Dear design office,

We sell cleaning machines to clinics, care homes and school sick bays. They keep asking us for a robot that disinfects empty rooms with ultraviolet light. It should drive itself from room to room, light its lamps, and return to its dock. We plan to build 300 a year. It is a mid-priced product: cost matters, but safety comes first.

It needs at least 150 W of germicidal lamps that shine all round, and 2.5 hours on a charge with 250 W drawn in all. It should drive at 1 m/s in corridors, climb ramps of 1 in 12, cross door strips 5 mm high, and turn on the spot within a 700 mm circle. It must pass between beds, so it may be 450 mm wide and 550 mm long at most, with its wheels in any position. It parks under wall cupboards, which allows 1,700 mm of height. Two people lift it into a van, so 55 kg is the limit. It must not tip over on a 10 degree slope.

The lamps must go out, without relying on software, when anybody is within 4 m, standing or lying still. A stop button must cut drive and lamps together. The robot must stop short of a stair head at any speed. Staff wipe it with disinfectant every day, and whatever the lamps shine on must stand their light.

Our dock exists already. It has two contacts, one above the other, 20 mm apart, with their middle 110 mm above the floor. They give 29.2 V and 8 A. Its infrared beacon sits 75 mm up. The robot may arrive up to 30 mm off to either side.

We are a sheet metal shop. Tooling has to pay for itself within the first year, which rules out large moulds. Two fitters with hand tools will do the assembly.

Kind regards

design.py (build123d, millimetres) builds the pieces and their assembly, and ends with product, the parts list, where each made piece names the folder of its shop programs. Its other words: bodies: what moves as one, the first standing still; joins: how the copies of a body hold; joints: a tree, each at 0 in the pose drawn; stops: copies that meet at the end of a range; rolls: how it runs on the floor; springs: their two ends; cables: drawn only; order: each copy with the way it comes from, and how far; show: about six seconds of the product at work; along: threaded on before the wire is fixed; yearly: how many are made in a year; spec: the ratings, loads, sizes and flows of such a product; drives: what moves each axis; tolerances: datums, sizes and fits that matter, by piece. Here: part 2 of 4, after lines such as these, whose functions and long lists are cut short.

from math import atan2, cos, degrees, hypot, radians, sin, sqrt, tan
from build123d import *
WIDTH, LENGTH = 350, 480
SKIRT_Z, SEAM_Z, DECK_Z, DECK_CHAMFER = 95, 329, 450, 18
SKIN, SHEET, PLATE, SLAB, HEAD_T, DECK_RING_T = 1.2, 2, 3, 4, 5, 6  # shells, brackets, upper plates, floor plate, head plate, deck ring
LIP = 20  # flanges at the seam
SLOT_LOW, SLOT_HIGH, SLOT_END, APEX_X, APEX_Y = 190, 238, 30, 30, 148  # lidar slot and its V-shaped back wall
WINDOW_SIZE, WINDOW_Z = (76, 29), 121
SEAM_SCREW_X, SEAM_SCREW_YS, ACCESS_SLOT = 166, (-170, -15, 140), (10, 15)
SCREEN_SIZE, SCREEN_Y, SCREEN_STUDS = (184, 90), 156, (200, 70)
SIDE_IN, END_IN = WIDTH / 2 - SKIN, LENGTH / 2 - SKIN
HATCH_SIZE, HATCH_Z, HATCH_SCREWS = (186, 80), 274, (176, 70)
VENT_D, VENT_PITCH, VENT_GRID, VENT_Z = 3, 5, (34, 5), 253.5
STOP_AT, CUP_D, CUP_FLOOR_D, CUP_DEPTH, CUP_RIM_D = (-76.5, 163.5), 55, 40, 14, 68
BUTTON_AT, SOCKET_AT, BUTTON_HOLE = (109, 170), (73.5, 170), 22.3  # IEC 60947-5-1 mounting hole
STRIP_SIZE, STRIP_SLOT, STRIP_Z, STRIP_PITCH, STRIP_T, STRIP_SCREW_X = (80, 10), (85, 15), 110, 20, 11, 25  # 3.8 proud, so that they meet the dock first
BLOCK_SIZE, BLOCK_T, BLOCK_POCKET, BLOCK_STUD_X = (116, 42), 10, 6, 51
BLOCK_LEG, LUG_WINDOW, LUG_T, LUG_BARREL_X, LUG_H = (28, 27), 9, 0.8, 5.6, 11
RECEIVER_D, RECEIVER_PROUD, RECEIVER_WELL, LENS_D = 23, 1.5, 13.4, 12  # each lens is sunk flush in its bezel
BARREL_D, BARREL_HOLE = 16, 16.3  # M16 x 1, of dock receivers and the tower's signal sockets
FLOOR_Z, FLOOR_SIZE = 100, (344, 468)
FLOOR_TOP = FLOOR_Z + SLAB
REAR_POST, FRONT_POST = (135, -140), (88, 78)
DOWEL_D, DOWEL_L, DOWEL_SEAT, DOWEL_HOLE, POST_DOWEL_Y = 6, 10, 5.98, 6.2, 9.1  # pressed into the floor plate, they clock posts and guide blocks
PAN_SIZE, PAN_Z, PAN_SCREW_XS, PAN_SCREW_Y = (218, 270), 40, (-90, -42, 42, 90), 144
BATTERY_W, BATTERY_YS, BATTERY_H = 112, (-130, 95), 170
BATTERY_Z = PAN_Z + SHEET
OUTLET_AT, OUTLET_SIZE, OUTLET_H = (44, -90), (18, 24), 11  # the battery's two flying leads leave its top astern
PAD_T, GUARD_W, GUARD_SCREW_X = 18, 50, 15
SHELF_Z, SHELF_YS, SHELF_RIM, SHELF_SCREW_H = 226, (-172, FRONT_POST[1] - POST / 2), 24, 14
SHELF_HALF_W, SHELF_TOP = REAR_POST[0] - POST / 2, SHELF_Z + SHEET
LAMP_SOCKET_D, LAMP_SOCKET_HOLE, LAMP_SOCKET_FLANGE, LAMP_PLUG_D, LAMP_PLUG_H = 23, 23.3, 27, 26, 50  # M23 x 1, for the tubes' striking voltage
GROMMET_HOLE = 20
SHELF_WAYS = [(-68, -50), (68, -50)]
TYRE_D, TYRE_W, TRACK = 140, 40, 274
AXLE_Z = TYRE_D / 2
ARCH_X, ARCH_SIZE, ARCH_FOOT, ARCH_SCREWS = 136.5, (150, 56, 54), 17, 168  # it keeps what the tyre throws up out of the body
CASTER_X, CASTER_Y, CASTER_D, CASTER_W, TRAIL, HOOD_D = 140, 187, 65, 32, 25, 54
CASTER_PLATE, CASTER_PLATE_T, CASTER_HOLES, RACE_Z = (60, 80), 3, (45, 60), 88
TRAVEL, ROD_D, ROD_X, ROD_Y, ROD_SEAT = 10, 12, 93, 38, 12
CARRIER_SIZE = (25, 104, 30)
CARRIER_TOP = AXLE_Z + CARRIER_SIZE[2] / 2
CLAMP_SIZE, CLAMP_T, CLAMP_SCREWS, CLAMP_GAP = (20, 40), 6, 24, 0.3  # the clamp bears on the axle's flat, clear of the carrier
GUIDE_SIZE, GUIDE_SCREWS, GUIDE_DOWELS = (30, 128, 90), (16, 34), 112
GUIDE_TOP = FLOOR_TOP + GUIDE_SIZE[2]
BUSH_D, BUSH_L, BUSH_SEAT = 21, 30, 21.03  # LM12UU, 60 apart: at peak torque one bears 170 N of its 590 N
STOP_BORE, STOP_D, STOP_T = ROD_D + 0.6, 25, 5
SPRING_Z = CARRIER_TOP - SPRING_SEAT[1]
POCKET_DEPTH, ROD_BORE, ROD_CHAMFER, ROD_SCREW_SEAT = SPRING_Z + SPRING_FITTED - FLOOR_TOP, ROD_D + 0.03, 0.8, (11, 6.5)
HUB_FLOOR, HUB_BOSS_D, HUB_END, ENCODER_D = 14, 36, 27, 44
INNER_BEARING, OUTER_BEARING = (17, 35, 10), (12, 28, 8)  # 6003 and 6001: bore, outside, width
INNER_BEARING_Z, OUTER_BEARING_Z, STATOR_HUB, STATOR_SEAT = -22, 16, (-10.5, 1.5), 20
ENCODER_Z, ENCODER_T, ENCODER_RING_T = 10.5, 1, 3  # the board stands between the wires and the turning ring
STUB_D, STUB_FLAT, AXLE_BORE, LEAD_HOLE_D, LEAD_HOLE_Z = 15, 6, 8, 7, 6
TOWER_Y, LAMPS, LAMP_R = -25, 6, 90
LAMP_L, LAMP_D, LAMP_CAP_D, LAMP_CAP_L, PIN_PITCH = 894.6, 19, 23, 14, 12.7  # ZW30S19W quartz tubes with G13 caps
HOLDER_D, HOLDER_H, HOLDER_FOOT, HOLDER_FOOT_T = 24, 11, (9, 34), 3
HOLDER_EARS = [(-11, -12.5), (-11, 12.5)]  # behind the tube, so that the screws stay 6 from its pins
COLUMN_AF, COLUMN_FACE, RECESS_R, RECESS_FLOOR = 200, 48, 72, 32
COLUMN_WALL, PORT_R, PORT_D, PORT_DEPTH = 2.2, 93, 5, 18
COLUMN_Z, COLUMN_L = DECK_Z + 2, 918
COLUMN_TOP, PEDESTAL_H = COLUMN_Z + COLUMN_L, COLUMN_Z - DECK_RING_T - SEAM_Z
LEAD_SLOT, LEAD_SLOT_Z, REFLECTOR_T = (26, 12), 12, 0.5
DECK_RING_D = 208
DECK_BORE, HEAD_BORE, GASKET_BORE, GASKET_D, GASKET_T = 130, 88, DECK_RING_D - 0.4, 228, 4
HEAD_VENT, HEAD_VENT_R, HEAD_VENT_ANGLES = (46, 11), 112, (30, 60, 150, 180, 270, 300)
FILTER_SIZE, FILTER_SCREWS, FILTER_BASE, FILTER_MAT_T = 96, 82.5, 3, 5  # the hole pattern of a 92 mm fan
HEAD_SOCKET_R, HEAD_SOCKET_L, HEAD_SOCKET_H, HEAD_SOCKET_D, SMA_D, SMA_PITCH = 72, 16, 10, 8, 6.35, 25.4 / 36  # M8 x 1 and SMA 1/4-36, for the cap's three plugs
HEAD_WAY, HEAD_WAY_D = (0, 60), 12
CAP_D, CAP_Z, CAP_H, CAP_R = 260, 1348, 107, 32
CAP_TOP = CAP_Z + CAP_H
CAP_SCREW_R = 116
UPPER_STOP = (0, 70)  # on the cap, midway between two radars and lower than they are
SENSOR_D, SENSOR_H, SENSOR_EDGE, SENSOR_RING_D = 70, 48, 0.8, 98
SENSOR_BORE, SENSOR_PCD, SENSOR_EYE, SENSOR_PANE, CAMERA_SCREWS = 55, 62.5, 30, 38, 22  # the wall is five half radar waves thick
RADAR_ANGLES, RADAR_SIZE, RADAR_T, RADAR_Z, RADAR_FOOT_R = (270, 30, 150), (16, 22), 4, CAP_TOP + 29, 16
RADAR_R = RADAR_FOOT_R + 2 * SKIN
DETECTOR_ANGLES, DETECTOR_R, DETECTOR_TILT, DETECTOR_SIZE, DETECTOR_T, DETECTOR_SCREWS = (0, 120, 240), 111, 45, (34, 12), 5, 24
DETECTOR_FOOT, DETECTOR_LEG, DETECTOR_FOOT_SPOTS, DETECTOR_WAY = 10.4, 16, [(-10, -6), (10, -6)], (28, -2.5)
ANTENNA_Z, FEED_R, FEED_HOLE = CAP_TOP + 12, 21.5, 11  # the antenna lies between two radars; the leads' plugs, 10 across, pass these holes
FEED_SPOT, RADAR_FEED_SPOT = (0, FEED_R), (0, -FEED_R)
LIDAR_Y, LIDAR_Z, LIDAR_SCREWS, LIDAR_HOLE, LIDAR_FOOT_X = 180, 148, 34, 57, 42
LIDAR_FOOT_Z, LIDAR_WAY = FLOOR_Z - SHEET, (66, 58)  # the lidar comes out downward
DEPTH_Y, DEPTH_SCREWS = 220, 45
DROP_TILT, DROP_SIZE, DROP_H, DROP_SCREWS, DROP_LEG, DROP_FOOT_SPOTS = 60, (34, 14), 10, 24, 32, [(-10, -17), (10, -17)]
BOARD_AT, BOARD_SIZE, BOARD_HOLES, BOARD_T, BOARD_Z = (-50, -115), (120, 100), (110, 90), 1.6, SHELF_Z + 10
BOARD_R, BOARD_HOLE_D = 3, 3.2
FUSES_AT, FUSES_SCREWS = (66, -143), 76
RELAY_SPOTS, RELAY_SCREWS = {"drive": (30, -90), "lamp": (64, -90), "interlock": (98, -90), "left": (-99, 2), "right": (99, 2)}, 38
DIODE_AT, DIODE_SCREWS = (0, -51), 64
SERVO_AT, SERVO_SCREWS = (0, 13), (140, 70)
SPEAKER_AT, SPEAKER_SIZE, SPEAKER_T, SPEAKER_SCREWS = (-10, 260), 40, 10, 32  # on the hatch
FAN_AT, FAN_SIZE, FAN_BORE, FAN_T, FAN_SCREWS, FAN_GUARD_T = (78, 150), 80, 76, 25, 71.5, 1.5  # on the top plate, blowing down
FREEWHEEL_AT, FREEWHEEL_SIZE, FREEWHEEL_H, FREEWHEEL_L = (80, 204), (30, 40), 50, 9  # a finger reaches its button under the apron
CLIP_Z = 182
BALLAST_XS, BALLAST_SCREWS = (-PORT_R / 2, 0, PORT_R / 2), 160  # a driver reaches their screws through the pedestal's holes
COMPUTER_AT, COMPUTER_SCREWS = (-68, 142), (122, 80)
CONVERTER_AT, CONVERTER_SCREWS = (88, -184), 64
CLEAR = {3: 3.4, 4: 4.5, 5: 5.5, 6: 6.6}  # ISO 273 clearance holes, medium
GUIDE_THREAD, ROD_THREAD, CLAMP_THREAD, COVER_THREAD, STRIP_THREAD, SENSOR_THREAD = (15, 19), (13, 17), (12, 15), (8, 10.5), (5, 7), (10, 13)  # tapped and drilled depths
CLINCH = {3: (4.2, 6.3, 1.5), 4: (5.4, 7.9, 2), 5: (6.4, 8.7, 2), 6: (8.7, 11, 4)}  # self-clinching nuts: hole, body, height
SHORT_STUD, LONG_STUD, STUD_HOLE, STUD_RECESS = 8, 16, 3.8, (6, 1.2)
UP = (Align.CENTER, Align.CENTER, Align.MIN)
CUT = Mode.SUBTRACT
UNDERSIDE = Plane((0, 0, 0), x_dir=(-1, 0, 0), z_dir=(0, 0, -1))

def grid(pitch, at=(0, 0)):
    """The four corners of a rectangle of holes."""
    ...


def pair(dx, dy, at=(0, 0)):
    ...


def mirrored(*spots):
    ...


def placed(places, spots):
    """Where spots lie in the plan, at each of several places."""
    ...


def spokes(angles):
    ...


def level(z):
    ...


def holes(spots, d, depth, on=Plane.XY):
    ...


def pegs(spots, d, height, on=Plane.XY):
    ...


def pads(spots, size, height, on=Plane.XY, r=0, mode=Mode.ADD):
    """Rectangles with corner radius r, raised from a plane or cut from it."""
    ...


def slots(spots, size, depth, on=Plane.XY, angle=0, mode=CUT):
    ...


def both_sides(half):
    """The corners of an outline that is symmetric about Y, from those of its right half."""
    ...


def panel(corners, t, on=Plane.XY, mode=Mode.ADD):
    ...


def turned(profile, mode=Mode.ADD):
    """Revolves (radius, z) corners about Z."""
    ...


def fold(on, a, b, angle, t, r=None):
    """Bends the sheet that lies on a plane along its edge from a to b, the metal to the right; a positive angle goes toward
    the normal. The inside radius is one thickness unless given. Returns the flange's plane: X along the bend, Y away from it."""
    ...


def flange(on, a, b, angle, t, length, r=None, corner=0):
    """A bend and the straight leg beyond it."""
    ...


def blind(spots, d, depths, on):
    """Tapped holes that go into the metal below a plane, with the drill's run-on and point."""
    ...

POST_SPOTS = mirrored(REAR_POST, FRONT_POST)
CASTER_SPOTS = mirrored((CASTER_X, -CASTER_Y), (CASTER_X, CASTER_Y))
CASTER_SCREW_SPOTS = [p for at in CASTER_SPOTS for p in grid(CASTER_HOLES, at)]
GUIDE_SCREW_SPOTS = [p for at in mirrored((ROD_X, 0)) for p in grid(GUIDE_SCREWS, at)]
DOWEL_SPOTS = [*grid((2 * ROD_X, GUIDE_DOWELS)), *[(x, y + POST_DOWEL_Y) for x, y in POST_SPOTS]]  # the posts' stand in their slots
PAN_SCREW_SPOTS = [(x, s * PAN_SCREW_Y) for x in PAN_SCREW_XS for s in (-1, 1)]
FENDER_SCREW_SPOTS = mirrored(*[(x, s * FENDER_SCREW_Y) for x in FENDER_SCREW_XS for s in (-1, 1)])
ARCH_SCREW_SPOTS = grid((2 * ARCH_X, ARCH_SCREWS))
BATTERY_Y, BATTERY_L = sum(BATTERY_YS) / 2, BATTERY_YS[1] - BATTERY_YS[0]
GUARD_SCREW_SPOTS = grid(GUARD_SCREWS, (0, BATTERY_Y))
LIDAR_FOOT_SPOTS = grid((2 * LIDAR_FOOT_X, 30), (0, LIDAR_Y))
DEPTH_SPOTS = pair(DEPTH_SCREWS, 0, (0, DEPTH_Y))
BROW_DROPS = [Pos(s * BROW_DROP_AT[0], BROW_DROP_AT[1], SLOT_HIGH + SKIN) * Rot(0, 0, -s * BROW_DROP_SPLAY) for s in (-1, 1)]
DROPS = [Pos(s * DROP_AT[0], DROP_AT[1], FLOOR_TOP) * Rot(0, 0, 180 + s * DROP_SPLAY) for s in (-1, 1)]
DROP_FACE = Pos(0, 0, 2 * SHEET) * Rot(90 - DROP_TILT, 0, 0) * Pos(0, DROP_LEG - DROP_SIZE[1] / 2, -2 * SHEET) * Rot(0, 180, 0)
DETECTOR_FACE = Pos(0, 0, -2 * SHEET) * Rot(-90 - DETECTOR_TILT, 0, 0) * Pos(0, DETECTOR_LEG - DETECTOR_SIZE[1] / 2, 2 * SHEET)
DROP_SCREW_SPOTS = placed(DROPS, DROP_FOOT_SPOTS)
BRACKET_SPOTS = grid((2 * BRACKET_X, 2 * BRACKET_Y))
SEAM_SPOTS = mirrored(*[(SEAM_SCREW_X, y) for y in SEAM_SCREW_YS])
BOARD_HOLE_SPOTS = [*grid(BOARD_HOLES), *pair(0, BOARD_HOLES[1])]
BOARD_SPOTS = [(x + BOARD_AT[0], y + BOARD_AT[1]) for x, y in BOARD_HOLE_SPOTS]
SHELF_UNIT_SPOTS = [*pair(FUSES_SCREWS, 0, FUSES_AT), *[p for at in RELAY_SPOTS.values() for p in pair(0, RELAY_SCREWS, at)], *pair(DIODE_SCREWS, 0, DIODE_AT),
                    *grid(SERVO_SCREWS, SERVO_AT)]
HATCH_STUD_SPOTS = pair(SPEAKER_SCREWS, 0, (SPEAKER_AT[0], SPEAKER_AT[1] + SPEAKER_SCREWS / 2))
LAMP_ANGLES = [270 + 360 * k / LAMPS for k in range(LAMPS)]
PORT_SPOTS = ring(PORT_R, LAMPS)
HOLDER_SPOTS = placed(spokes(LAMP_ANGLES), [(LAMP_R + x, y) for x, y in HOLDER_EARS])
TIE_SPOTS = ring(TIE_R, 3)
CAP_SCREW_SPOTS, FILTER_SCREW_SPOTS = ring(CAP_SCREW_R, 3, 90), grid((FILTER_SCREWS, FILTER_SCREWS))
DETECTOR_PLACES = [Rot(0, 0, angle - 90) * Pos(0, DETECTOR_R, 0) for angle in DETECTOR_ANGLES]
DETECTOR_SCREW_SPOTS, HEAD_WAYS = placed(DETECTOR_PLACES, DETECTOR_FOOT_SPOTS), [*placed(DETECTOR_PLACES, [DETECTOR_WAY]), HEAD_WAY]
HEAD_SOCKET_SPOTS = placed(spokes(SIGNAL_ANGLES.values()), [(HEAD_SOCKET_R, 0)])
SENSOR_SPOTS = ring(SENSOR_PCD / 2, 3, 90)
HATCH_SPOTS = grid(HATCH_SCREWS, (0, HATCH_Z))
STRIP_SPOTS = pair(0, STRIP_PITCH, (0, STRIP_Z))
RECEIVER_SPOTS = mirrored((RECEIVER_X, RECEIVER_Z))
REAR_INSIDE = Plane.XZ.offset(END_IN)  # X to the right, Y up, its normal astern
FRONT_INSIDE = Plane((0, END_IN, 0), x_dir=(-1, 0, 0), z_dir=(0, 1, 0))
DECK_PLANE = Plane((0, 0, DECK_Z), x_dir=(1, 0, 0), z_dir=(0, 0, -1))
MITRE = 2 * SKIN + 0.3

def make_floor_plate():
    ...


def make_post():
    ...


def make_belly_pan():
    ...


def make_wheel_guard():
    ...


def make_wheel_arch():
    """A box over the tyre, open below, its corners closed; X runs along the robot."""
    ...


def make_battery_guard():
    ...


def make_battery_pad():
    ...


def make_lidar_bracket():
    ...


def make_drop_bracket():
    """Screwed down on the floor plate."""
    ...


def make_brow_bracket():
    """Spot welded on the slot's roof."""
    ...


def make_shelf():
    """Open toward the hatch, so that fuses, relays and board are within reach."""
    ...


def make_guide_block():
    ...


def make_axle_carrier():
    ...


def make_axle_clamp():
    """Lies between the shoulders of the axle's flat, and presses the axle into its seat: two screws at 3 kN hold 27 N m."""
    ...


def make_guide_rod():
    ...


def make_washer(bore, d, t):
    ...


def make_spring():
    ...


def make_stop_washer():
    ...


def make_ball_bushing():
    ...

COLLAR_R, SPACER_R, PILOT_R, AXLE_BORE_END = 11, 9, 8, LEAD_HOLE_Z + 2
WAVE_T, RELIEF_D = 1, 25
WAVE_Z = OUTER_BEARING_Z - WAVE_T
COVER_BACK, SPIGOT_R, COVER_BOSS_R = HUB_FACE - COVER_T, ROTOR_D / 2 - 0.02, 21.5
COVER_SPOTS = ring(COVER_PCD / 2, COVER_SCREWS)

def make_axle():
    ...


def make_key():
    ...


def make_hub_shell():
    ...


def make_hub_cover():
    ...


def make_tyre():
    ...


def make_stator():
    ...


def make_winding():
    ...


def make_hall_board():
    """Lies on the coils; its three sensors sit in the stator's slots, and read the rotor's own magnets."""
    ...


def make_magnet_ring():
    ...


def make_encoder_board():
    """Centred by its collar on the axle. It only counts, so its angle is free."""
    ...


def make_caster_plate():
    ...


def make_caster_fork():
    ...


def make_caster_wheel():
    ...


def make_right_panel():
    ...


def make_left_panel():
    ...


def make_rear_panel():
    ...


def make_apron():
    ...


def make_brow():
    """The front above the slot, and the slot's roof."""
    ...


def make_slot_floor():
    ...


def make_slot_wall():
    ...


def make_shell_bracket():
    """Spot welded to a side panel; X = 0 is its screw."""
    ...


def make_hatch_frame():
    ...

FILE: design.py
def make_hatch():
    with BuildPart() as hatch:
        with BuildSketch():
            RectangleRounded(*HATCH_SIZE, 2)
            with Locations((0, VENT_Z - HATCH_Z)), GridLocations(VENT_PITCH, VENT_PITCH, *VENT_GRID):
                Circle(VENT_D / 2, mode=CUT)
        extrude(amount=SKIN)
        holes(grid(HATCH_SCREWS), CLEAR[3], SKIN)
    return hatch.part


def mandrel_line(corners):
    """A mandrel's profile through (r, z) or (r, z, radius) corners, from the clamped face outward."""
    with BuildLine() as line:
        Polyline(*[c[:2] for c in corners])
        for r, z, radius in (c for c in corners if len(c) == 3):
            fillet(line.vertices().sort_by_distance((r, z, 0))[0], radius)
    return line.wire()


def spun(mandrel, t):
    """The wall of thickness t that lies on a mandrel."""
    with BuildSketch() as section:
        with BuildLine():
            add(mandrel_line(mandrel))
            offset(amount=t, side=Side.RIGHT)
        make_face()
    revolve(Plane.XZ * section.sketch, Axis.Z)


CUP_MANDREL = [(BUTTON_HOLE / 2, 0), (CUP_FLOOR_D / 2, 0, 3), (CUP_D / 2 - 1, CUP_DEPTH, 3.6), (CUP_RIM_D / 2, CUP_DEPTH)]


def make_stop_cup():
    with BuildPart() as cup:
        spun(CUP_MANDREL, SKIN)
    return cup.part


def make_contact_block():
    """Insulates the strips; its legs back the tab."""
    strips, x, y = pair(0, STRIP_PITCH), BLOCK_SIZE[0] / 2, BLOCK_SIZE[1] / 2
    with BuildPart() as block:
        panel(both_sides([(x, y, 4), (x, -y - BLOCK_LEG[1], 4), (x - BLOCK_LEG[0], -y - BLOCK_LEG[1], 4), (x - BLOCK_LEG[0], -y, 8)]), BLOCK_T)
        holes(strips, LUG_WINDOW, BLOCK_T)  # the lugs bear on the brass itself
        slots(strips, [size + 0.4 for size in STRIP_SIZE], BLOCK_POCKET, level(BLOCK_T - BLOCK_POCKET))
        holes(grid((2 * STRIP_SCREW_X, STRIP_PITCH)), CLEAR[3], BLOCK_T)
        holes(pair(2 * BLOCK_STUD_X, 0), STUD_HOLE, BLOCK_T)
        holes(pair(2 * BLOCK_STUD_X, 0), *STUD_RECESS, level(BLOCK_T - STUD_RECESS[1]))
    return block.part


STRIP_ROUND, STRIP_THREAD_SPOTS = 2, [(0, 0), *pair(2 * STRIP_SCREW_X, 0)]


def make_charging_strip():
    with BuildPart() as strip:
        slots([(0, 0)], STRIP_SIZE, STRIP_T, mode=Mode.ADD)
        fillet(strip.edges().group_by(Axis.Z)[-1], STRIP_ROUND)
        blind(STRIP_THREAD_SPOTS, 3, STRIP_THREAD, UNDERSIDE)
    return strip.part


def make_front_window():
    with BuildPart() as pane:
        pads([(0, 0)], [size + 14 for size in WINDOW_SIZE], SHEET, r=3)
    return pane.part


# ---- Upper shell: deck and sides in one wrap, with an end welded in at front and rear
CHAMFER_SETBACK = 2 * SKIN * tan(radians(22.5))
SLOPE, DECK_WALL = DECK_CHAMFER * sqrt(2) - 2 * CHAMFER_SETBACK, DECK_Z - DECK_CHAMFER - SEAM_Z - CHAMFER_SETBACK
SLOPE_FOOT = 0.5  # the mitres of the slopes stop this short of the walls


def make_upper_shell():
    x, y = WIDTH / 2 - DECK_CHAMFER - CHAMFER_SETBACK, LENGTH / 2 - DECK_CHAMFER - CHAMFER_SETBACK / 2
    foot, wall, top = END_IN - SLOPE_FOOT, DECK_WALL - 2 * SKIN, level(DECK_Z - SKIN)
    with BuildPart() as shell:
        pads([(0, 0)], (2 * x, 2 * y), SKIN, DECK_PLANE)
        for s in (-1, 1):
            bevel = fold(DECK_PLANE, (s * x, s * y), (s * x, -s * y), 45, SKIN)
            panel(both_sides([(y, 0), (foot, SLOPE)]), SKIN, bevel)
            down = fold(bevel, (-foot, SLOPE), (foot, SLOPE), 45, SKIN)
            panel(both_sides([(END_IN, 0), (END_IN, wall)]), SKIN, down)
            flange(down, (MITRE - LENGTH / 2, wall), (LENGTH / 2 - MITRE, wall), 90, SKIN, LIP - 2 * SKIN)
            slots([(s * at, SLOPE / 2) for at in SEAM_SCREW_YS], ACCESS_SLOT[::-1], SKIN, bevel, 90)  # a driver reaches the seam's screws
        holes([(0, TOWER_Y)], DECK_RING_D + 3, SKIN, top)
        pads([(0, SCREEN_Y)], SCREEN_SIZE, SKIN, top, r=2, mode=CUT)
        holes(SEAM_SPOTS, CLEAR[5], SKIN, level(SEAM_Z))
    return shell.part


def make_shell_end():
    foot, high, slope = SIDE_IN - SLOPE_FOOT, SEAM_Z + DECK_WALL, SLOPE + CHAMFER_SETBACK / 2
    with BuildPart() as end:
        panel(both_sides([(WIDTH / 2, SEAM_Z), (WIDTH / 2, high)]), SKIN, FRONT_INSIDE)
        bevel = fold(FRONT_INSIDE, (-foot, high), (foot, high), -45, SKIN)
        panel(both_sides([(foot, 0), (foot - slope / sqrt(2), slope)]), SKIN, bevel)
    return end.part


# ---- Tower
SECTOR = radians(180 / LAMPS)
RECESS_LIP = (COLUMN_AF / 2 * cos(SECTOR) + COLUMN_FACE / 2 * sin(SECTOR), COLUMN_AF / 2 * sin(SECTOR) - COLUMN_FACE / 2 * cos(SECTOR))  # radial, across
RECESS_ANGLE = degrees(atan2(RECESS_LIP[0] - RECESS_R, RECESS_LIP[1] - RECESS_FLOOR / 2))
LEAD_PITCH = (LEAD_SLOT[0] - LEAD_SLOT[1], COLUMN_L - 2 * LEAD_SLOT_Z)
LEAD_HOLES, WIRED_HOLES = grid(LEAD_PITCH, (0, COLUMN_L / 2)), pair(-LEAD_PITCH[0], LEAD_PITCH[1], (0, COLUMN_L / 2))


def recess_plane(angle, r):
    """The floor of a lamp's recess: X across, Y up, its normal outward."""
    out = Vector(cos(radians(angle)), sin(radians(angle)), 0)
    return Plane(out * r, x_dir=Vector(0, 0, 1).cross(out), z_dir=out)


def column_section():
    recess = [(RECESS_LIP[0], -RECESS_LIP[1]), (RECESS_R, -RECESS_FLOOR / 2), (RECESS_R, RECESS_FLOOR / 2), RECESS_LIP]
    corners = [Vector(*p).rotate(Axis.Z, a) for a in LAMP_ANGLES for p in recess]
    with BuildSketch() as section:
        outside = Polygon(*corners, align=None)
        fillet(section.vertices(), 0.8)
        offset(outside, -COLUMN_WALL, kind=Kind.INTERSECTION, mode=CUT)
        with PolarLocations(PORT_R, LAMPS):  # open screw ports
            Circle(PORT_D / 2 + 2.6)
            with Locations((4, 0)):
                Rectangle(3, 7)
            Circle(PORT_D / 2, mode=CUT)
            with Locations((-4, 0)):
                Rectangle(6, 2.4, mode=CUT)
    return section.sketch


def make_column():
    with BuildPart() as column:
        extrude(column_section(), amount=COLUMN_L)
        for z in (0, COLUMN_L - PORT_DEPTH):
            holes(PORT_SPOTS, 6, PORT_DEPTH, level(z))  # M6
        for a in LAMP_ANGLES:
            holes(LEAD_HOLES, LEAD_SLOT[1], COLUMN_WALL, recess_plane(a, RECESS_R - COLUMN_WALL))
    return column.part


def make_reflector():
    """Lines a recess. X across, Y along the column from its foot, Z toward the lamp."""
    setback = 2 * REFLECTOR_T * tan(radians(RECESS_ANGLE / 2))
    half, ends = RECESS_FLOOR / 2 - setback, (0.5, COLUMN_L - 0.5)
    wing = hypot(RECESS_LIP[0] - RECESS_R, RECESS_LIP[1] - RECESS_FLOOR / 2) - setback - 1
    with BuildPart() as reflector:
        panel(both_sides([(half, ends[0]), (half, ends[1])]), REFLECTOR_T)
        for s in (-1, 1):
            flange(Plane.XY, *[(s * half, y) for y in ends[::-s]], RECESS_ANGLE, REFLECTOR_T, wing)
        slots([(0, LEAD_SLOT_Z), (0, COLUMN_L - LEAD_SLOT_Z)], LEAD_SLOT, REFLECTOR_T)
    return reflector.part


def lamp_plate(d, bore, t):
    pegs([(0, 0)], d, t)
    holes([(0, 0)], bore, t)
    holes(PORT_SPOTS, CLEAR[6], t)
    holes(TIE_SPOTS, CLEAR[6] + 0.4, t)
    holes(HOLDER_SPOTS, 3, t)  # M3


def make_deck_ring():
    with BuildPart() as plate:
        lamp_plate(DECK_RING_D, DECK_BORE, DECK_RING_T)
    return plate.part


def make_deck_gasket():
    """Hugs the deck ring, and is squeezed by 30% between deck and pedestal."""
    return make_washer(GASKET_BORE, GASKET_D, GASKET_T)


def make_head_plate():
    with BuildPart() as plate:
        lamp_plate(CAP_D - 2 * SHEET - 2, HEAD_BORE, HEAD_T)
        holes(CAP_SCREW_SPOTS, CLEAR[4] + 0.5, HEAD_T)
        holes(DETECTOR_SCREW_SPOTS, CLEAR[4], HEAD_T)
        holes(HEAD_WAYS, HEAD_WAY_D, HEAD_T)
        holes(HEAD_SOCKET_SPOTS[:2], HEAD_SOCKET_D + 0.3, HEAD_T)
        holes(HEAD_SOCKET_SPOTS[2:], CLEAR[6], HEAD_T)
        holes(FILTER_SCREW_SPOTS, 4, HEAD_T)  # M4
        for spoke in spokes(HEAD_VENT_ANGLES):
            slots([(HEAD_VENT_R, 0)], HEAD_VENT, HEAD_T, Plane(spoke), 90)
    return plate.part


def make_detector_bracket():
    """Hangs under the head plate; its leg faces +Y and down."""
    half, foot = DETECTOR_SIZE[0] / 2, level(-SHEET)
    with BuildPart() as bracket:
        panel(both_sides([(half, -DETECTOR_FOOT, 2), (half, 0)]), SHEET, foot)
        flange(foot, (-half, 0), (half, 0), -90 - DETECTOR_TILT, SHEET, DETECTOR_LEG, corner=2)
        holes(DETECTOR_FOOT_SPOTS, 4, SHEET, foot)  # M4
        holes(pair(DETECTOR_SCREWS, 0), 3, SHEET, Plane(DETECTOR_FACE).offset(-SHEET))  # M3
    return bracket.part


CAP_MANDREL = [(7, 0), (CAP_D / 2 - SHEET, 0, CAP_R - SHEET), (CAP_D / 2 - SHEET, CAP_H - SHEET)]


def make_cap():
    """Upside down, as it lies on the mandrel."""
    with BuildPart() as cap:
        spun(CAP_MANDREL, SHEET)
        holes(SENSOR_SPOTS, CLEAR[3], SHEET, level(-SHEET))
        holes(pair(CAMERA_SCREWS, 0), CLEAR[3], SHEET, level(-SHEET))
        holes([FEED_SPOT, RADAR_FEED_SPOT], FEED_HOLE, SHEET, level(-SHEET))
        holes([UPPER_STOP], BUTTON_HOLE, SHEET, level(-SHEET))
    return cap.part


def make_cap_ring():
    r = CAP_D / 2 - SHEET - 0.15  # room for the scatter of the spun cap
    with BuildPart() as rim:
        with BuildSketch():
            Circle(r)
            Circle(r - 4.5, mode=CUT)
            with PolarLocations(CAP_SCREW_R + 2, len(CAP_SCREW_SPOTS), 90):
                RectangleRounded(18, 18, 3)
        extrude(amount=HEAD_T)
        holes(CAP_SCREW_SPOTS, 4, HEAD_T)  # M4
    return rim.part


def make_sensor_ring():
    with BuildPart() as trim:
        pegs([(0, 0)], SENSOR_RING_D, SHEET)
        holes([(0, 0)], SENSOR_BORE, SHEET)
        holes(SENSOR_SPOTS, CLEAR[3], SHEET)
    return trim.part


def make_radar_bracket():
    """Lies under the camera, with a finger for each radar."""
    half = RADAR_SIZE[0] / 2
    corners = placed(spokes(RADAR_ANGLES), [(RADAR_FOOT_R, -half), (RADAR_FOOT_R, half)])
    with BuildPart() as bracket:
        panel(corners, SKIN)
        for a, b in zip(corners[1::2], corners[::2]):
            flange(Plane.XY, a, b, 90, SKIN, RADAR_Z - CAP_TOP + RADAR_SIZE[1] / 2 - 2 * SKIN, corner=2)
        holes([(0, 0)], 2 * CAP_MANDREL[0][0], SKIN)
        holes(pair(CAMERA_SCREWS, 0), CLEAR[3], SKIN)
    return bracket.part


SENSOR_INSIDE = [(SENSOR_BORE / 2 + 0.5, 0), (SENSOR_BORE / 2, 0.5), (SENSOR_BORE / 2, SENSOR_H - 5), (SENSOR_EYE / 2, SENSOR_H - 5)]
SENSOR_SEAT = [(SENSOR_PANE / 2, SENSOR_H), (SENSOR_PANE / 2, SENSOR_H - SHEET), (SENSOR_EYE / 2, SENSOR_H - SHEET)]


def make_sensor_housing():
    with BuildPart() as housing:
        turned([(SENSOR_D / 2, 0), *SENSOR_INSIDE, *reversed(SENSOR_SEAT), (SENSOR_D / 2 - SENSOR_EDGE, SENSOR_H), (SENSOR_D / 2, SENSOR_H - SENSOR_EDGE)])
        blind(SENSOR_SPOTS, 3, SENSOR_THREAD, UNDERSIDE)
    return housing.part


def make_sensor_window():
    with BuildPart() as pane:
        pegs([(0, 0)], SENSOR_PANE - 0.6, SHEET)
    return pane.part


def make_controller_board():
    with BuildPart() as board:
        pads([(0, 0)], BOARD_SIZE, BOARD_T, r=BOARD_R)
        holes(BOARD_HOLE_SPOTS, BOARD_HOLE_D, BOARD_T)
    return board.part


# ---- Bought units: outside, sockets and mounting holes of each
def make_lamp_tube():
    with BuildPart() as tube:
        pegs([(0, 0)], LAMP_D, LAMP_L - 8, level(4))
        holes([(0, 0)], LAMP_D - 2, LAMP_L)
    return tube.part


def make_lamp_cap():
    with BuildPart() as cap:
        turned([(0, 0), (LAMP_CAP_D / 2, 0, 1), (LAMP_CAP_D / 2, LAMP_CAP_L, 1.5), (LAMP_D / 2 + 0.05, LAMP_CAP_L), (LAMP_D / 2 + 0.05, 4), (0, 4)])
        pegs(pair(0, PIN_PITCH), 2.4, 7, level(-7))
    return cap.part


def make_lamp_holder(height):
    """The pins slide in along X and lock with a quarter turn."""
    floor = height - 7.5
    with BuildPart() as holder:
        pegs([(0, 0)], HOLDER_D, height)
        pads([(HOLDER_EARS[0][0], 0)], HOLDER_FOOT, HOLDER_FOOT_T, r=4)
        turned([(PIN_PITCH / 2 + r, z) for r, z in ((-1.21, floor), (1.21, floor), (1.21, height), (-1.21, height))], CUT)
        pads([(4, 0)], (HOLDER_D - 4, 2.8), 7.5, level(floor), mode=CUT)
        holes(HOLDER_EARS, CLEAR[3], HOLDER_FOOT_T)
    return holder.part


def make_battery():
    with BuildPart() as battery:
        pads([(0, 0)], (BATTERY_W, BATTERY_L), BATTERY_H, r=6)
        pads(mirrored((OUTLET_AT[0], OUTLET_AT[1] - BATTERY_Y)), OUTLET_SIZE, OUTLET_H, level(BATTERY_H), r=2)
    return battery.part


def make_lidar():
    with BuildPart() as lidar:
        pads([(0, 0)], (50, 50), 36, r=5)
        turned([(0, 36), (27, 36), (27, 43), (21, 44), (21, 85, 2), (0, 85)])
        holes(grid((LIDAR_SCREWS, LIDAR_SCREWS)), 3, 7)
    return lidar.part

def make_depth_camera():
    with BuildPart() as camera:
        pads([(0, 0)], (90, 24), 32, r=4)
        holes([(x, WINDOW_Z - FLOOR_TOP) for x in (-25, 0, 25)], 12, 1.5, Plane.XZ.offset(-12))
        holes(pair(DEPTH_SCREWS, 0), 3, 7)
    return camera.part


def make_drop_sensor():
    with BuildPart() as sensor:
        pads([(0, 0)], DROP_SIZE, DROP_H, r=3)
        holes(pair(10, 0), 7, 1.5, level(DROP_H - 1.5))
        holes(pair(DROP_SCREWS, 0), CLEAR[3], DROP_H)
    return sensor.part


def make_top_camera():
    with BuildPart() as camera:
        pegs([(0, 0)], 30, 18)
        pegs([(0, 0)], 16, 24, level(18))
        holes(pair(CAMERA_SCREWS, 0), 3, 7)
    return camera.part


def make_radar():
    with BuildPart() as radar:
        pads([(0, 0)], RADAR_SIZE, RADAR_T, r=1)
    return radar.part


def make_detector():
    with BuildPart() as detector:
        pads([(0, 0)], DETECTOR_SIZE, DETECTOR_T, r=2)
        holes(pair(DETECTOR_SCREWS, 0), CLEAR[3], DETECTOR_T)
    return detector.part


def make_antenna():
    """A flexible strip, curved to the housing's bore, with its feed block."""
    r = SENSOR_BORE / 2 - 0.05
    with BuildPart() as antenna:
        turned([(r - 0.6, 0), (r, 0), (r, 30), (r - 0.6, 30)])
        pads([(0, r)], (14, 2 * r), 30, mode=Mode.INTERSECT)
        pads([(0, r - 4)], (4, 7), 4)
    return antenna.part


def cased(base, body, height, screws, plugs, plug=(10, 8), fins=0):
    """A unit on a base with M4 holes, with its sockets on top."""
    pads([(0, 0)], base, SHEET, r=2)
    pads([(0, 0)], body, height, r=2)
    if fins:
        pads([(0, (k - (fins - 1) / 2) * 6) for k in range(fins)], (body[0] + 2, 3), 4, level(height - 4), mode=CUT)
    pads(plugs, plug, 4, level(height), r=1)
    holes(screws, CLEAR[4], SHEET)


FUSES_H, RELAY_H, DIODE_H, SERVO_H, BALLAST_H, COMPUTER_H, CONVERTER_H = 22, 30, 16, 30, 28, 38, 22
INLET = (-22, -22, 12)  # the mouth of the fuse block's XT60 socket, which faces the hatch
FUSES_PLUGS = {"minus": (-22, 9), "drive": (-11, 9), "lamps": (0, 9), "logic": (11, 9), "charge": (22, 9)}
RELAY_PLUGS = {"in": (0, -9), "out": (0, 9), "coil": (-9, 0), "next": (9, 0), "star": (0, 0)}
DIODE_PLUGS = {"sense": (-19, 0), "strips": (-6.5, 0), "socket": (6.5, 0), "out": (19, 0)}
SERVO_PLUGS = {"left": (-50, -18), "right": (50, -18), "supply": (22, -18), "bus": (-22, -18), "left sensors": (-50, 18), "right sensors": (50, 18)}
BALLAST_PLUGS = {"in": (0, -64), "on": (0, 64), "tubes": (0, 0)}
COMPUTER_PLUGS = {"serial": (-40, -42), "speaker": (-20, -42), "camera": (10, -42), "antenna": (34, -42), "supply": (40, 42), "screen": (-30, 42), "lidar": (20, 42), "depth": (0, 42)}
CONVERTER_PLUGS = {"in": (6, -20), "out": (6, 20)}


def make_fuse_block():
    with BuildPart() as block:
        cased((FUSES_SCREWS + 10, 32), (62, 32), FUSES_H, pair(FUSES_SCREWS, 0), FUSES_PLUGS.values(), (8, 8))
        pads([(x, -6) for x, _ in FUSES_PLUGS.values()], (5, 16), 9, level(FUSES_H))  # blade fuses
        pads([INLET[::2]], (18, 10), -7, Plane.XZ.offset(-INLET[1]), r=2)
    return block.part


def make_relay():
    with BuildPart() as relay:
        cased((14, RELAY_SCREWS + 10), (28, 28), RELAY_H, pair(0, RELAY_SCREWS), RELAY_PLUGS.values(), (7, 7))
    return relay.part


def make_charge_diode():
    with BuildPart() as diode:
        cased((DIODE_SCREWS + 10, 22), (52, 22), DIODE_H, pair(DIODE_SCREWS, 0), DIODE_PLUGS.values(), (9, 8))
    return diode.part


def make_servo_drive():
    with BuildPart() as drive:
        cased((150, 96), (128, 96), SERVO_H, grid(SERVO_SCREWS), SERVO_PLUGS.values(), (20, 10), fins=8)
    return drive.part


def make_ballast():
    with BuildPart() as ballast:
        cased((40, BALLAST_SCREWS + 12), (40, 146), BALLAST_H, pair(0, BALLAST_SCREWS), BALLAST_PLUGS.values())
    return ballast.part


def make_computer():
    with BuildPart() as computer:
        cased((132, 102), (110, 102), COMPUTER_H, grid(COMPUTER_SCREWS), COMPUTER_PLUGS.values(), (13, 8), fins=11)
    return computer.part


def make_converter():
    with BuildPart() as converter:
        cased((CONVERTER_SCREWS + 10, 20), (52, 58), CONVERTER_H, pair(CONVERTER_SCREWS, 0), CONVERTER_PLUGS.values(), fins=5)
    return converter.part


def make_fan():
    with BuildPart() as fan:
        pads([(0, 0)], (FAN_SIZE, FAN_SIZE), FAN_T, r=4)
        holes(grid((FAN_SCREWS, FAN_SCREWS)), CLEAR[4], FAN_T)
        holes([(0, 0)], FAN_BORE, FAN_T)
        pegs([(0, 0)], 32, FAN_T - 2, level(2))
        with Locations(level(FAN_T - 3)), PolarLocations(27, 4):
            Box(24, 3, 3, align=UP)
        with Locations((0, 0, 11)), PolarLocations(25, 7):
            Box(22, 1.2, 18, rotation=(45, 0, 0))
    return fan.part


def make_fan_guard():
    eyes = grid((FAN_SCREWS, FAN_SCREWS))
    with BuildPart() as guard:
        with BuildSketch():
            for r in (38, 30, 22, 14, 6):
                Circle(r)
                Circle(r - FAN_GUARD_T, mode=CUT)
            for angle in (-45, 45):
                Rectangle(FAN_SCREWS * sqrt(2), FAN_GUARD_T, rotation=angle)
            with Locations(*eyes):
                Circle(4.2)
        extrude(amount=FAN_GUARD_T)
        holes(eyes, CLEAR[4], FAN_GUARD_T)
    return guard.part


def make_filter_frame():
    """The mat lies on its spokes, and is tucked under its lip."""
    r, top = HEAD_BORE / 2, FILTER_BASE + FILTER_MAT_T
    with BuildPart() as frame:
        pads([(0, 0)], (FILTER_SIZE, FILTER_SIZE), FILTER_BASE, r=6)
        holes([(0, 0)], HEAD_BORE, FILTER_BASE)
        with PolarLocations(0, 3, angular_range=180):
            Box(HEAD_BORE + 2, 2, FILTER_BASE, align=UP)
        turned([(r + 2, FILTER_BASE), (r + 4, FILTER_BASE), (r + 4, top + 1.5), (r, top + 1.5), (r, top), (r + 2, top)])
        holes(FILTER_SCREW_SPOTS, CLEAR[4], FILTER_BASE)
    return frame.part


def make_freewheel_switch():
    """Its contact blocks stand on the floor plate, and its barrel goes down through it."""
    with BuildPart() as switch:
        pads([(0, 0)], FREEWHEEL_SIZE, FREEWHEEL_H, r=2)
        turned([(0, 0), (11, 0), (11, -FREEWHEEL_L), (8.5, -FREEWHEEL_L), (8.5, -FREEWHEEL_L - 2, 1), (0, -FREEWHEEL_L - 2)])
    return switch.part


def make_speaker():
    """Z = 0 lies on the hatch."""
    eyes = grid((SPEAKER_SCREWS, SPEAKER_SCREWS))
    with BuildPart() as speaker:
        pads([(0, 0)], (SPEAKER_SIZE, SPEAKER_SIZE), SPEAKER_T, r=3)
        holes(eyes, STUD_HOLE, SPEAKER_T)
        holes(eyes, *STUD_RECESS)
        turned([(0, 2), (5, 4), (17, 0), (0, 0)], CUT)
    return speaker.part


def make_lug():
    with BuildPart() as lug:
        pegs([(0, 0)], 6.4, LUG_T)
        pads([(2, 0)], (4.2, 3), LUG_T)
        pads([(3.7, 0)], (LUG_T, 3), LUG_H - 4)
        pegs([(LUG_BARREL_X, 0)], 4, 6, level(LUG_H - 6))
        holes([(0, 0)], 3.2, LUG_T)
    return lug.part


def make_cable_clip():
    with BuildPart() as clip:
        pads([(0, 0)], (20, 20), 2, r=2)
        pads([(0, 0)], (6, 4), 7)
        pegs([(0, 10)], 9, 6, Plane.YZ.offset(-3))
        holes([(0, 10)], 6.1, 6, Plane.YZ.offset(-3))
    return clip.part


EAR_T = 3


def make_display(size, studs, depth, rim):
    """Its glass rises from z = 0 into the panel's opening; its ears lie behind the panel."""
    with BuildPart() as display:
        pads([(0, 0)], [s - 0.8 for s in size], SKIN, r=1.8)
        pads([(0, 0)], [max(s + 2 * rim, p + 10) for s, p in zip(size, studs)], EAR_T, level(-EAR_T), r=2)
        pads([(0, 0)], [s - 4 for s in size], depth, level(-depth), r=2)
        holes(grid(studs), STUD_HOLE, EAR_T, level(-EAR_T))
        holes(grid(studs), *STUD_RECESS, level(-STUD_RECESS[1]))
    return display.part


def make_panel_part(head, thread, length):
    """A head of (radius, z) corners over a threaded barrel."""
    with BuildPart() as part:
        turned([(0, -length), (thread / 2 - 1, -length), (thread / 2 - 1, 4 - length), (thread / 2, 4 - length), (thread / 2, 0), *head])
    return part.part


def make_stop_head():
    with BuildPart() as head:
        turned([(0, 0), (14.5, 0), (14.5, 8, 3), (0, 8.5)])
    return head.part


def make_dome(d):
    with BuildPart() as dome:
        turned([(0, 0), (d / 2, 0), (d / 2, d / 2, d / 2 - 1), (0, d / 2)])
    return dome.part


def make_slot_nut():
    """Z = 0 is the face of the post; the nut lies below it."""
    with BuildPart() as nut:
        panel(both_sides([(2.9, -0.6), (2.9, -1.8), (5, -1.8), (5, -3), (3, -5.3)]), 10, Plane.XZ.offset(-5))
        holes([(0, 0)], 4, 6, level(-6))
    return nut.part


def make_lead_sleeve():
    r = LEAD_HOLE_D / 2
    with BuildPart() as sleeve:
        turned([(r - 1, -5), (r + 0.05, -5), (r + 0.05, 0), (r + 0.5, 0), (r + 0.5, 1), (r - 1, 1)])
    return sleeve.part


def make_grommet(t, hole=GROMMET_HOLE):
    r = hole / 2
    with BuildPart() as grommet:
        turned([(r - 2, -1.5), (r, -1.5), (r + 0.6, 0), (r, 0), (r, t), (r + 1, t), (r + 1, t + 1.5), (r - 2, t + 1.5)])
    return grommet.part


# ---- Standard parts
SCREW_HEADS = {"ISO7380": {3: (5.7, 1.65), 4: (7.6, 2.2), 5: (9.5, 2.75), 6: (10.5, 3.3)}, "ISO4762": {6: (10, 6)}, "ISO7045": {4: (8, 3.1)}}


def make_screw(standard, d, length):
    across, high = SCREW_HEADS[standard][d]
    with BuildPart() as screw:
        crown = [(across / 2, high)] if standard == "ISO4762" else [(across / 2, 0.2 * high), (0.4 * across, 0.65 * high), (0.25 * across, high)]
        turned([(0, -length), (d / 2, -length), (d / 2, 0), (across / 2, 0), *crown, (0, high)])
        with BuildSketch(level(high)):
            RegularPolygon(0.36 * d, 6)
        extrude(amount=-0.6 * high, mode=CUT)
    return screw.part


def make_nut(d, flats, high):
    with BuildPart() as nut:
        with BuildSketch():
            RegularPolygon(flats / 2, 6, major_radius=False)
            Circle(d / 2, mode=CUT)
        extrude(amount=high)
    return nut.part


def make_dome_nut():
    with BuildPart() as nut:
        add(make_nut(6, 10, 4.8))
        turned([(3, 4.8), (4.75, 4.8), (4.75, 12, 4.5), (0, 12), (0, 7.2), (3, 7.2)])
    return nut.part


def make_pin(d, low, high):
    with BuildPart() as pin:
        pegs([(0, 0)], d, high - low, level(low))
    return pin.part


def make_weld_stud(length):
    with BuildPart() as stud:
        turned([(0, 0), (2.25, 0), (2.25, 0.8), (1.5, 0.8), (1.5, length), (0, length)])
    return stud.part


def make_clinch_nut(d):
    hole, body, high = CLINCH[d]
    with BuildPart() as nut:
        turned([(d / 2, -0.9), (hole / 2, -0.9), (hole / 2, 0), (body / 2, 0), (body / 2, high), (d / 2, high)])
    return nut.part


def make_socket():
    with BuildPart() as socket:
        turned([(0, -13), (3.25, -13), (3.25, -8), (4, -8), (4, 0), (5, 0), (5, 2), (2.85, 2), (2.85, -7), (1, -7), (1, 1), (0, 1)])
    return socket.part


# ---- Places
FLIP = Rot(0, 180, 0)
SIDES = [Rot(0, 0, 180), Location()]  # left, right
HUBS = [side * Pos(TRACK / 2, 0, AXLE_Z) * Rot(0, 90, 0) for side in SIDES]
RODS = [side * Pos(ROD_X, y, 0) for side in SIDES for y in (-ROD_Y, ROD_Y)]
CASTERS = [Pos(x, y, 0) * Rot(0, 0, 180 * (y > 0)) for x, y in CASTER_SPOTS]
REAR, ASTERN = REAR_INSIDE.location, REAR_INSIDE.offset(SKIN).location  # inner and outer face of the rear panel
LUGS = [REAR * Pos(*at, -BLOCK_POCKET) * FLIP * side for at, side in zip(STRIP_SPOTS, SIDES)]
TOWER = Pos(0, TOWER_Y, 0)
LAMP_PLACES = [TOWER * Rot(0, 0, a) * Pos(LAMP_R, 0, 0) for a in LAMP_ANGLES]
RECESSES = [TOWER * Pos(0, 0, COLUMN_Z) * recess_plane(a, RECESS_R).location for a in LAMP_ANGLES]
LAMP_Z, HANGING = COLUMN_Z + HOLDER_H, Rot(180, 0, 0)
HEAD_TOP, PEDESTAL_TOP = COLUMN_TOP + HEAD_T, SEAM_Z + PEDESTAL_H
RADARS = [TOWER * Pos(0, 0, RADAR_Z) * recess_plane(a, RADAR_R).location for a in RADAR_ANGLES]
DETECTORS = [TOWER * Pos(0, 0, COLUMN_TOP) * place for place in DETECTOR_PLACES]
DROP_SEATS = [place * DROP_FACE for place in BROW_DROPS + DROPS]  # front, then rear
CLAMPS = [side * Pos(ROD_X, 0, AXLE_Z - STUB_FLAT - CLAMP_T) for side in SIDES]
SLOT_NUTS = [*[Plane((s * SHELF_HALF_W, REAR_POST[1], SHELF_Z + SHELF_SCREW_H), x_dir=(0, 1, 0), z_dir=(-s, 0, 0)).location for s in (-1, 1)],
             *[Plane.XZ.offset(-SHELF_YS[1]).location * Pos(x, z) for x, z in mirrored((FRONT_POST[0], SHELF_Z + SHELF_SCREW_H))]]
STOP_FLOOR = REAR * Pos(*STOP_AT, -CUP_DEPTH)
STOPS = [STOP_FLOOR, TOWER * Pos(*UPPER_STOP, CAP_TOP)]  # rear, upper
BUTTON_L, RECEIVER_L, TOWER_SOCKET_L, TOWER_SOCKET_H, GAUGE_DEPTH, SCREEN_DEPTH = 30, 20, 16, 10, 18, 14
LENS_Z = RECEIVER_PROUD - LENS_D / 2
RECEIVER_HEAD = [(RECEIVER_D / 2, 0), (RECEIVER_D / 2, 0.8), (RECEIVER_D / 2 - 1, RECEIVER_PROUD), (RECEIVER_WELL / 2, RECEIVER_PROUD), (RECEIVER_WELL / 2, LENS_Z), (0, LENS_Z)]


def set_at(piece, spots, z=0, frame=Location(), turn=Location()):
    return [frame * Pos(x, y, z) * turn * piece for x, y in spots]


if __name__ == "__main__":
    m3x5, m3x6, m3x8, m3x10, m3x12 = (make_screw("ISO7380", 3, length) for length in (5, 6, 8, 10, 12))
    m4x6, m4x8, m4x10, m4x35 = (make_screw("ISO7380", 4, length) for length in (6, 8, 10, 35))
    m5x8, m5x16 = (make_screw("ISO7380", 5, length) for length in (8, 16))
    m6x10, m6x12, m6x16 = (make_screw("ISO7380", 6, length) for length in (10, 12, 16))
    m6x20, m3_nut, m4_clinch, m6_clinch = make_screw("ISO4762", 6, 20), make_nut(3, 5.5, 4), make_clinch_nut(4), make_clinch_nut(6)
    short_stud, long_stud = make_weld_stud(SHORT_STUD), make_weld_stud(LONG_STUD)
    button_nut, barrel_nut, lamp_cap, relay = make_nut(22, 25, 3), make_nut(BARREL_D, 19, 3), make_lamp_cap(), make_relay()
    bushing, stop_washer, socket_nut = make_ball_bushing(), make_stop_washer(), make_nut(8, 13, 4)
    tower_socket = make_panel_part([(10, 0), (10, 2), (8, 2), (8, TOWER_SOCKET_H), (0, TOWER_SOCKET_H)], BARREL_D, TOWER_SOCKET_L)
    lamp_socket = make_panel_part([(LAMP_SOCKET_FLANGE / 2, 0), (LAMP_SOCKET_FLANGE / 2, 3), (LAMP_PLUG_D / 2, 3), (LAMP_PLUG_D / 2, LAMP_PLUG_H, 4), (0, LAMP_PLUG_H)],
                                  LAMP_SOCKET_D, TOWER_SOCKET_L)
    head_socket, sma_socket = (make_panel_part([(d / 2 + 2, 0), (d / 2 + 2, 2), (d / 2 + 1, 2), (d / 2 + 1, HEAD_SOCKET_H), (0, HEAD_SOCKET_H)], d, HEAD_SOCKET_L)
                               for d in (HEAD_SOCKET_D, SMA_D))
    lamp_grommet = make_grommet(COLUMN_WALL + REFLECTOR_T, LEAD_SLOT[1])

    def each(places, piece, offset=Location()):
        return [place * offset * piece for place in places]

    assembly = Compound(children=[
        Pos(0, 0, FLOOR_Z) * make_floor_plate(),  # Floor plate-1
        *set_at(make_pin(DOWEL_D, 0, DOWEL_L), DOWEL_SPOTS, FLOOR_Z),  # Dowel
        *set_at(make_post(), POST_SPOTS, FLOOR_TOP),  # Post
        *set_at(m5x16, POST_SPOTS, FLOOR_Z, turn=FLIP),  # Post screw, thread lock
        *set_at(m5x16, POST_SPOTS, SEAM_Z),  # Post screw, thread lock
        Pos(0, 0, PAN_Z) * make_belly_pan(),  # Belly pan-1
        *set_at(m4x6, PAN_SCREW_SPOTS, FLOOR_Z - SHEET, turn=FLIP),  # Pan screw, thread lock
        *each(SIDES, make_wheel_guard()),  # Wheel guard
        *set_at(m4x6, FENDER_SCREW_SPOTS, FLOOR_Z - SHEET, turn=FLIP),  # Wheel guard screw, thread lock
        *each(SIDES, make_wheel_arch(), Pos(ARCH_X, 0, FLOOR_TOP) * Rot(0, 0, 90)),  # Wheel arch
        *set_at(m4x6, ARCH_SCREW_SPOTS, FLOOR_TOP + SKIN),  # Wheel arch screw, thread lock
        Pos(0, BATTERY_Y, BATTERY_Z) * make_battery(),  # Battery-1
        Pos(0, BATTERY_Y, SHELF_Z - SHEET - PAD_T) * make_battery_pad(),  # Battery pad-1
        Pos(0, BATTERY_Y, FLOOR_TOP) * Rot(0, 0, 90) * make_battery_guard(),  # Battery guard-1
        *set_at(m4x6, GUARD_SCREW_SPOTS, FLOOR_TOP + SHEET),  # Battery guard screw, thread lock
        *each(CASTERS, make_caster_plate()),  # Caster plate
        *each(CASTERS, make_caster_fork()),  # Caster fork
        *each(CASTERS, make_caster_wheel(), Pos(0, TRAIL, CASTER_D / 2) * Rot(0, 90, 0)),  # Caster wheel
        *set_at(m6_clinch, CASTER_SCREW_SPOTS, FLOOR_TOP),  # Caster nut
        *set_at(m6x12, CASTER_SCREW_SPOTS, FLOOR_Z - CASTER_PLATE_T, turn=FLIP),  # Caster screw, thread lock
        *each(SIDES, make_guide_block(), Pos(ROD_X, 0, FLOOR_TOP)),  # Guide block
        *each(SIDES, make_cable_clip(), Pos(ROD_X - GUIDE_SIZE[0] / 2, 0, CLIP_Z) * Rot(0, -90, 0) * Rot(0, 0, 90)),  # Cable clip
        *set_at(m6x16, GUIDE_SCREW_SPOTS, FLOOR_Z, turn=FLIP),  # Guide block screw, thread lock
        *each(RODS, bushing, Pos(0, 0, FLOOR_TOP)),  # Ball bushing
        *each(RODS, bushing, Pos(0, 0, GUIDE_TOP - BUSH_L)),  # Ball bushing
        *each(SIDES, make_spring(), Pos(ROD_X, 0, SPRING_Z)),  # Spring
        *each(RODS, stop_washer, Pos(0, 0, GUIDE_TOP)),  # Stop washer
        *each(RODS, stop_washer, Pos(0, 0, CARRIER_TOP)),  # Stop washer
        *each(SIDES, make_axle_carrier(), Pos(ROD_X, 0, AXLE_Z)),  # Axle carrier
        *each(RODS, make_guide_rod(), Pos(0, 0, CARRIER_TOP - ROD_SEAT)),  # Guide rod
        *each(RODS, m6x20, Pos(0, 0, CARRIER_TOP - CARRIER_SIZE[2] + ROD_SCREW_SEAT[1]) * FLIP),  # Rod screw, thread lock
        *each(RODS, make_washer(6.4, 18, 1.6), Pos(0, 0, GUIDE_TOP + STOP_T + TRAVEL)),  # Rod washer
        *each(RODS, m6x10, Pos(0, 0, GUIDE_TOP + STOP_T + TRAVEL + 1.6)),  # Rod cap screw, thread lock
        *each(CLAMPS, make_axle_clamp()),  # Axle clamp
        *[c for clamp in CLAMPS for c in set_at(m5x16, pair(0, CLAMP_SCREWS), 0, clamp, FLIP)],  # Clamp screw, thread lock
        *each(HUBS, make_axle()),  # Axle
        *each(HUBS, make_key()),  # Stator key
        *each(HUBS, make_stator()),  # Stator
        *each(HUBS, make_winding()),  # Stator winding
        *each(HUBS, make_hall_board()),  # Hall board
        *each(HUBS, make_encoder_board(), Pos(0, 0, ENCODER_Z)),  # Encoder board
        *each(HUBS, make_washer(32, ENCODER_D - 0.1, ENCODER_RING_T), Pos(0, 0, OUTER_BEARING_Z - ENCODER_RING_T)),  # Encoder ring
        *each(HUBS, make_magnet_ring()),  # Rotor magnet ring
        *each(HUBS, make_washer(INNER_BEARING[0], 22.8, INNER_BEARING[2]), Pos(0, 0, INNER_BEARING_Z)),  # Cover bearing inner ring
        *each(HUBS, make_washer(23.2, *INNER_BEARING[1:]), Pos(0, 0, INNER_BEARING_Z)),  # Cover bearing outer ring
        *each(HUBS, make_washer(OUTER_BEARING[0], 17.1, OUTER_BEARING[2]), Pos(0, 0, OUTER_BEARING_Z)),  # Hub bearing inner ring
        *each(HUBS, make_washer(17.5, *OUTER_BEARING[1:]), Pos(0, 0, OUTER_BEARING_Z)),  # Hub bearing outer ring
        *each(HUBS, make_washer(OUTER_BEARING[0] + 0.3, 2 * PILOT_R + 0.5, WAVE_T), Pos(0, 0, WAVE_Z)),  # Wave washer
        *each([hub * side for hub in HUBS for side in SIDES], make_lead_sleeve(), Pos(SPACER_R, 0, LEAD_HOLE_Z) * Rot(0, 90, 0)),  # Axle grommet
        *each(HUBS, make_hub_shell()),  # Hub shell
        *each(HUBS, make_hub_cover()),  # Hub cover
        *[c for hub in HUBS for c in set_at(m3x10, COVER_SPOTS, COVER_BACK, hub, FLIP)],  # Hub cover screw, thread lock
        *each(HUBS, make_tyre()),  # Tyre
        Pos(0, LIDAR_Y, LIDAR_FOOT_Z) * make_lidar_bracket(),  # Lidar bracket-1
        *set_at(m4x6, LIDAR_FOOT_SPOTS, LIDAR_FOOT_Z, turn=FLIP),  # Lidar bracket screw, thread lock
        Pos(0, LIDAR_Y, LIDAR_Z) * make_lidar(),  # Lidar-1
        *set_at(m3x8, grid((LIDAR_SCREWS, LIDAR_SCREWS), (0, LIDAR_Y)), LIDAR_Z - SHEET, turn=FLIP),  # Lidar screw, nylon patch
        Pos(0, DEPTH_Y, FLOOR_TOP) * make_depth_camera(),  # Depth camera-1
        *set_at(m3x10, DEPTH_SPOTS, FLOOR_Z, turn=FLIP),  # Depth camera screw, thread lock
        *each(DROPS, make_drop_bracket()),  # Drop bracket
        *set_at(m4x6, DROP_SCREW_SPOTS, FLOOR_TOP + SHEET),  # Drop bracket screw, thread lock
        *each(BROW_DROPS, make_brow_bracket()),  # Brow bracket
        *each(DROP_SEATS, make_drop_sensor()),  # Drop sensor
        *[c for seat in DROP_SEATS for c in set_at(m3x12, pair(DROP_SCREWS, 0), DROP_H, seat)],  # Drop sensor screw, nylon patch
        make_shelf(),  # Shelf-1
        *each(SLOT_NUTS, make_slot_nut()),  # Slot nut
        *each(SLOT_NUTS, m4x6, Pos(0, 0, SHEET)),  # Shelf screw, thread lock
        *set_at(make_grommet(SHEET), SHELF_WAYS, SHELF_Z),  # Shelf grommet
        *set_at(make_washer(3, 4.2, BOARD_Z - SHELF_Z), BOARD_SPOTS, SHELF_Z),  # Standoff
        Pos(*BOARD_AT, BOARD_Z) * make_controller_board(),  # Controller board-1
        *set_at(m3x8, BOARD_SPOTS, BOARD_Z + BOARD_T),  # Board screw, thread lock
        Pos(*FUSES_AT, SHELF_TOP) * make_fuse_block(),  # Fuse block-1
        Pos(*RELAY_SPOTS["drive"], SHELF_TOP) * relay,  # Drive contactor-1
        Pos(*RELAY_SPOTS["lamp"], SHELF_TOP) * relay,  # Lamp relay-1
        Pos(*RELAY_SPOTS["interlock"], SHELF_TOP) * relay,  # Interlock relay-1
        *set_at(relay, [RELAY_SPOTS["left"], RELAY_SPOTS["right"]], SHELF_TOP),  # Braking relay
        Pos(*DIODE_AT, SHELF_TOP) * make_charge_diode(),  # Charge diode-1
        Pos(*SERVO_AT, SHELF_TOP) * make_servo_drive(),  # Servo drive-1
        *set_at(m4_clinch, SHELF_UNIT_SPOTS, SHELF_Z, turn=FLIP),  # Shelf nut
        *set_at(m4x6, SHELF_UNIT_SPOTS, SHELF_TOP + SHEET),  # Shelf unit screw, thread lock
        make_left_panel(),  # Left panel-1
        make_right_panel(),  # Right panel-1
        make_rear_panel(),  # Rear panel-1
        make_apron(),  # Apron-1
        make_brow(),  # Brow-1
        Pos(0, 0, SLOT_LOW - SKIN) * make_slot_floor(),  # Slot floor-1
        Pos(0, 0, SLOT_LOW) * make_slot_wall(),  # Slot wall-1
        *each([Pos(x, y, FLOOR_TOP) * SIDES[x > 0] for x, y in BRACKET_SPOTS], make_shell_bracket()),  # Shell bracket
        *set_at(m4_clinch, BRACKET_SPOTS, FLOOR_TOP + SHEET),  # Bracket nut
        *set_at(m4x8, BRACKET_SPOTS, FLOOR_Z, turn=FLIP),  # Shell screw, thread lock
        *set_at(m4_clinch, SEAM_SPOTS, SEAM_Z - SKIN, turn=FLIP),  # Clinch nut
        REAR * Pos(0, HATCH_Z, -SHEET) * make_hatch_frame(),  # Hatch frame-1
        REAR * Pos(0, HATCH_Z) * make_hatch(),  # Hatch-1
        *set_at(long_stud, HATCH_STUD_SPOTS, 0, REAR, FLIP),  # Hatch stud
        REAR * Pos(*SPEAKER_AT) * FLIP * make_speaker(),  # Speaker-1
        *set_at(m3_nut, HATCH_STUD_SPOTS, -SPEAKER_T, REAR, FLIP),  # Hatch nut
        *set_at(make_clinch_nut(3), HATCH_SPOTS, -SHEET, REAR, FLIP),  # Hatch frame nut
        *set_at(m3x6, HATCH_SPOTS, 0, ASTERN),  # Hatch screw, thread lock
        STOP_FLOOR * make_stop_cup(),  # Stop cup-1

        *each(STOPS, make_panel_part([(14, 0), (14, 5), (0, 5)], 22, BUTTON_L)),  # Emergency stop switch
        *each(STOPS, make_stop_head(), Pos(0, 0, 5)),  # Emergency stop button
        STOP_FLOOR * Pos(0, 0, -SKIN) * FLIP * button_nut,  # Button nut-1
        ASTERN * Pos(*BUTTON_AT) * make_panel_part([(12, 0), (12, 1), (11, 2), (9.5, 2), (9.5, 1.5), (0, 1.5)], 22, BUTTON_L),  # Power switch-1
        REAR * Pos(*BUTTON_AT) * FLIP * button_nut,  # Button nut-2
        Pos(*FREEWHEEL_AT, FLOOR_TOP) * make_freewheel_switch(),  # Freewheel switch-1
        Pos(*FREEWHEEL_AT, FLOOR_Z) * FLIP * button_nut,  # Button nut-3
        ASTERN * Pos(*SOCKET_AT) * make_socket(),  # Charge socket-1
        REAR * Pos(*SOCKET_AT) * FLIP * socket_nut,  # Socket nut-1
        *set_at(make_panel_part(RECEIVER_HEAD, BARREL_D, RECEIVER_L), RECEIVER_SPOTS, 0, ASTERN),  # Dock receiver
        *set_at(make_dome(LENS_D), RECEIVER_SPOTS, LENS_Z, ASTERN),  # Dock receiver lens
        *set_at(barrel_nut, RECEIVER_SPOTS, 0, REAR, FLIP),  # Receiver nut
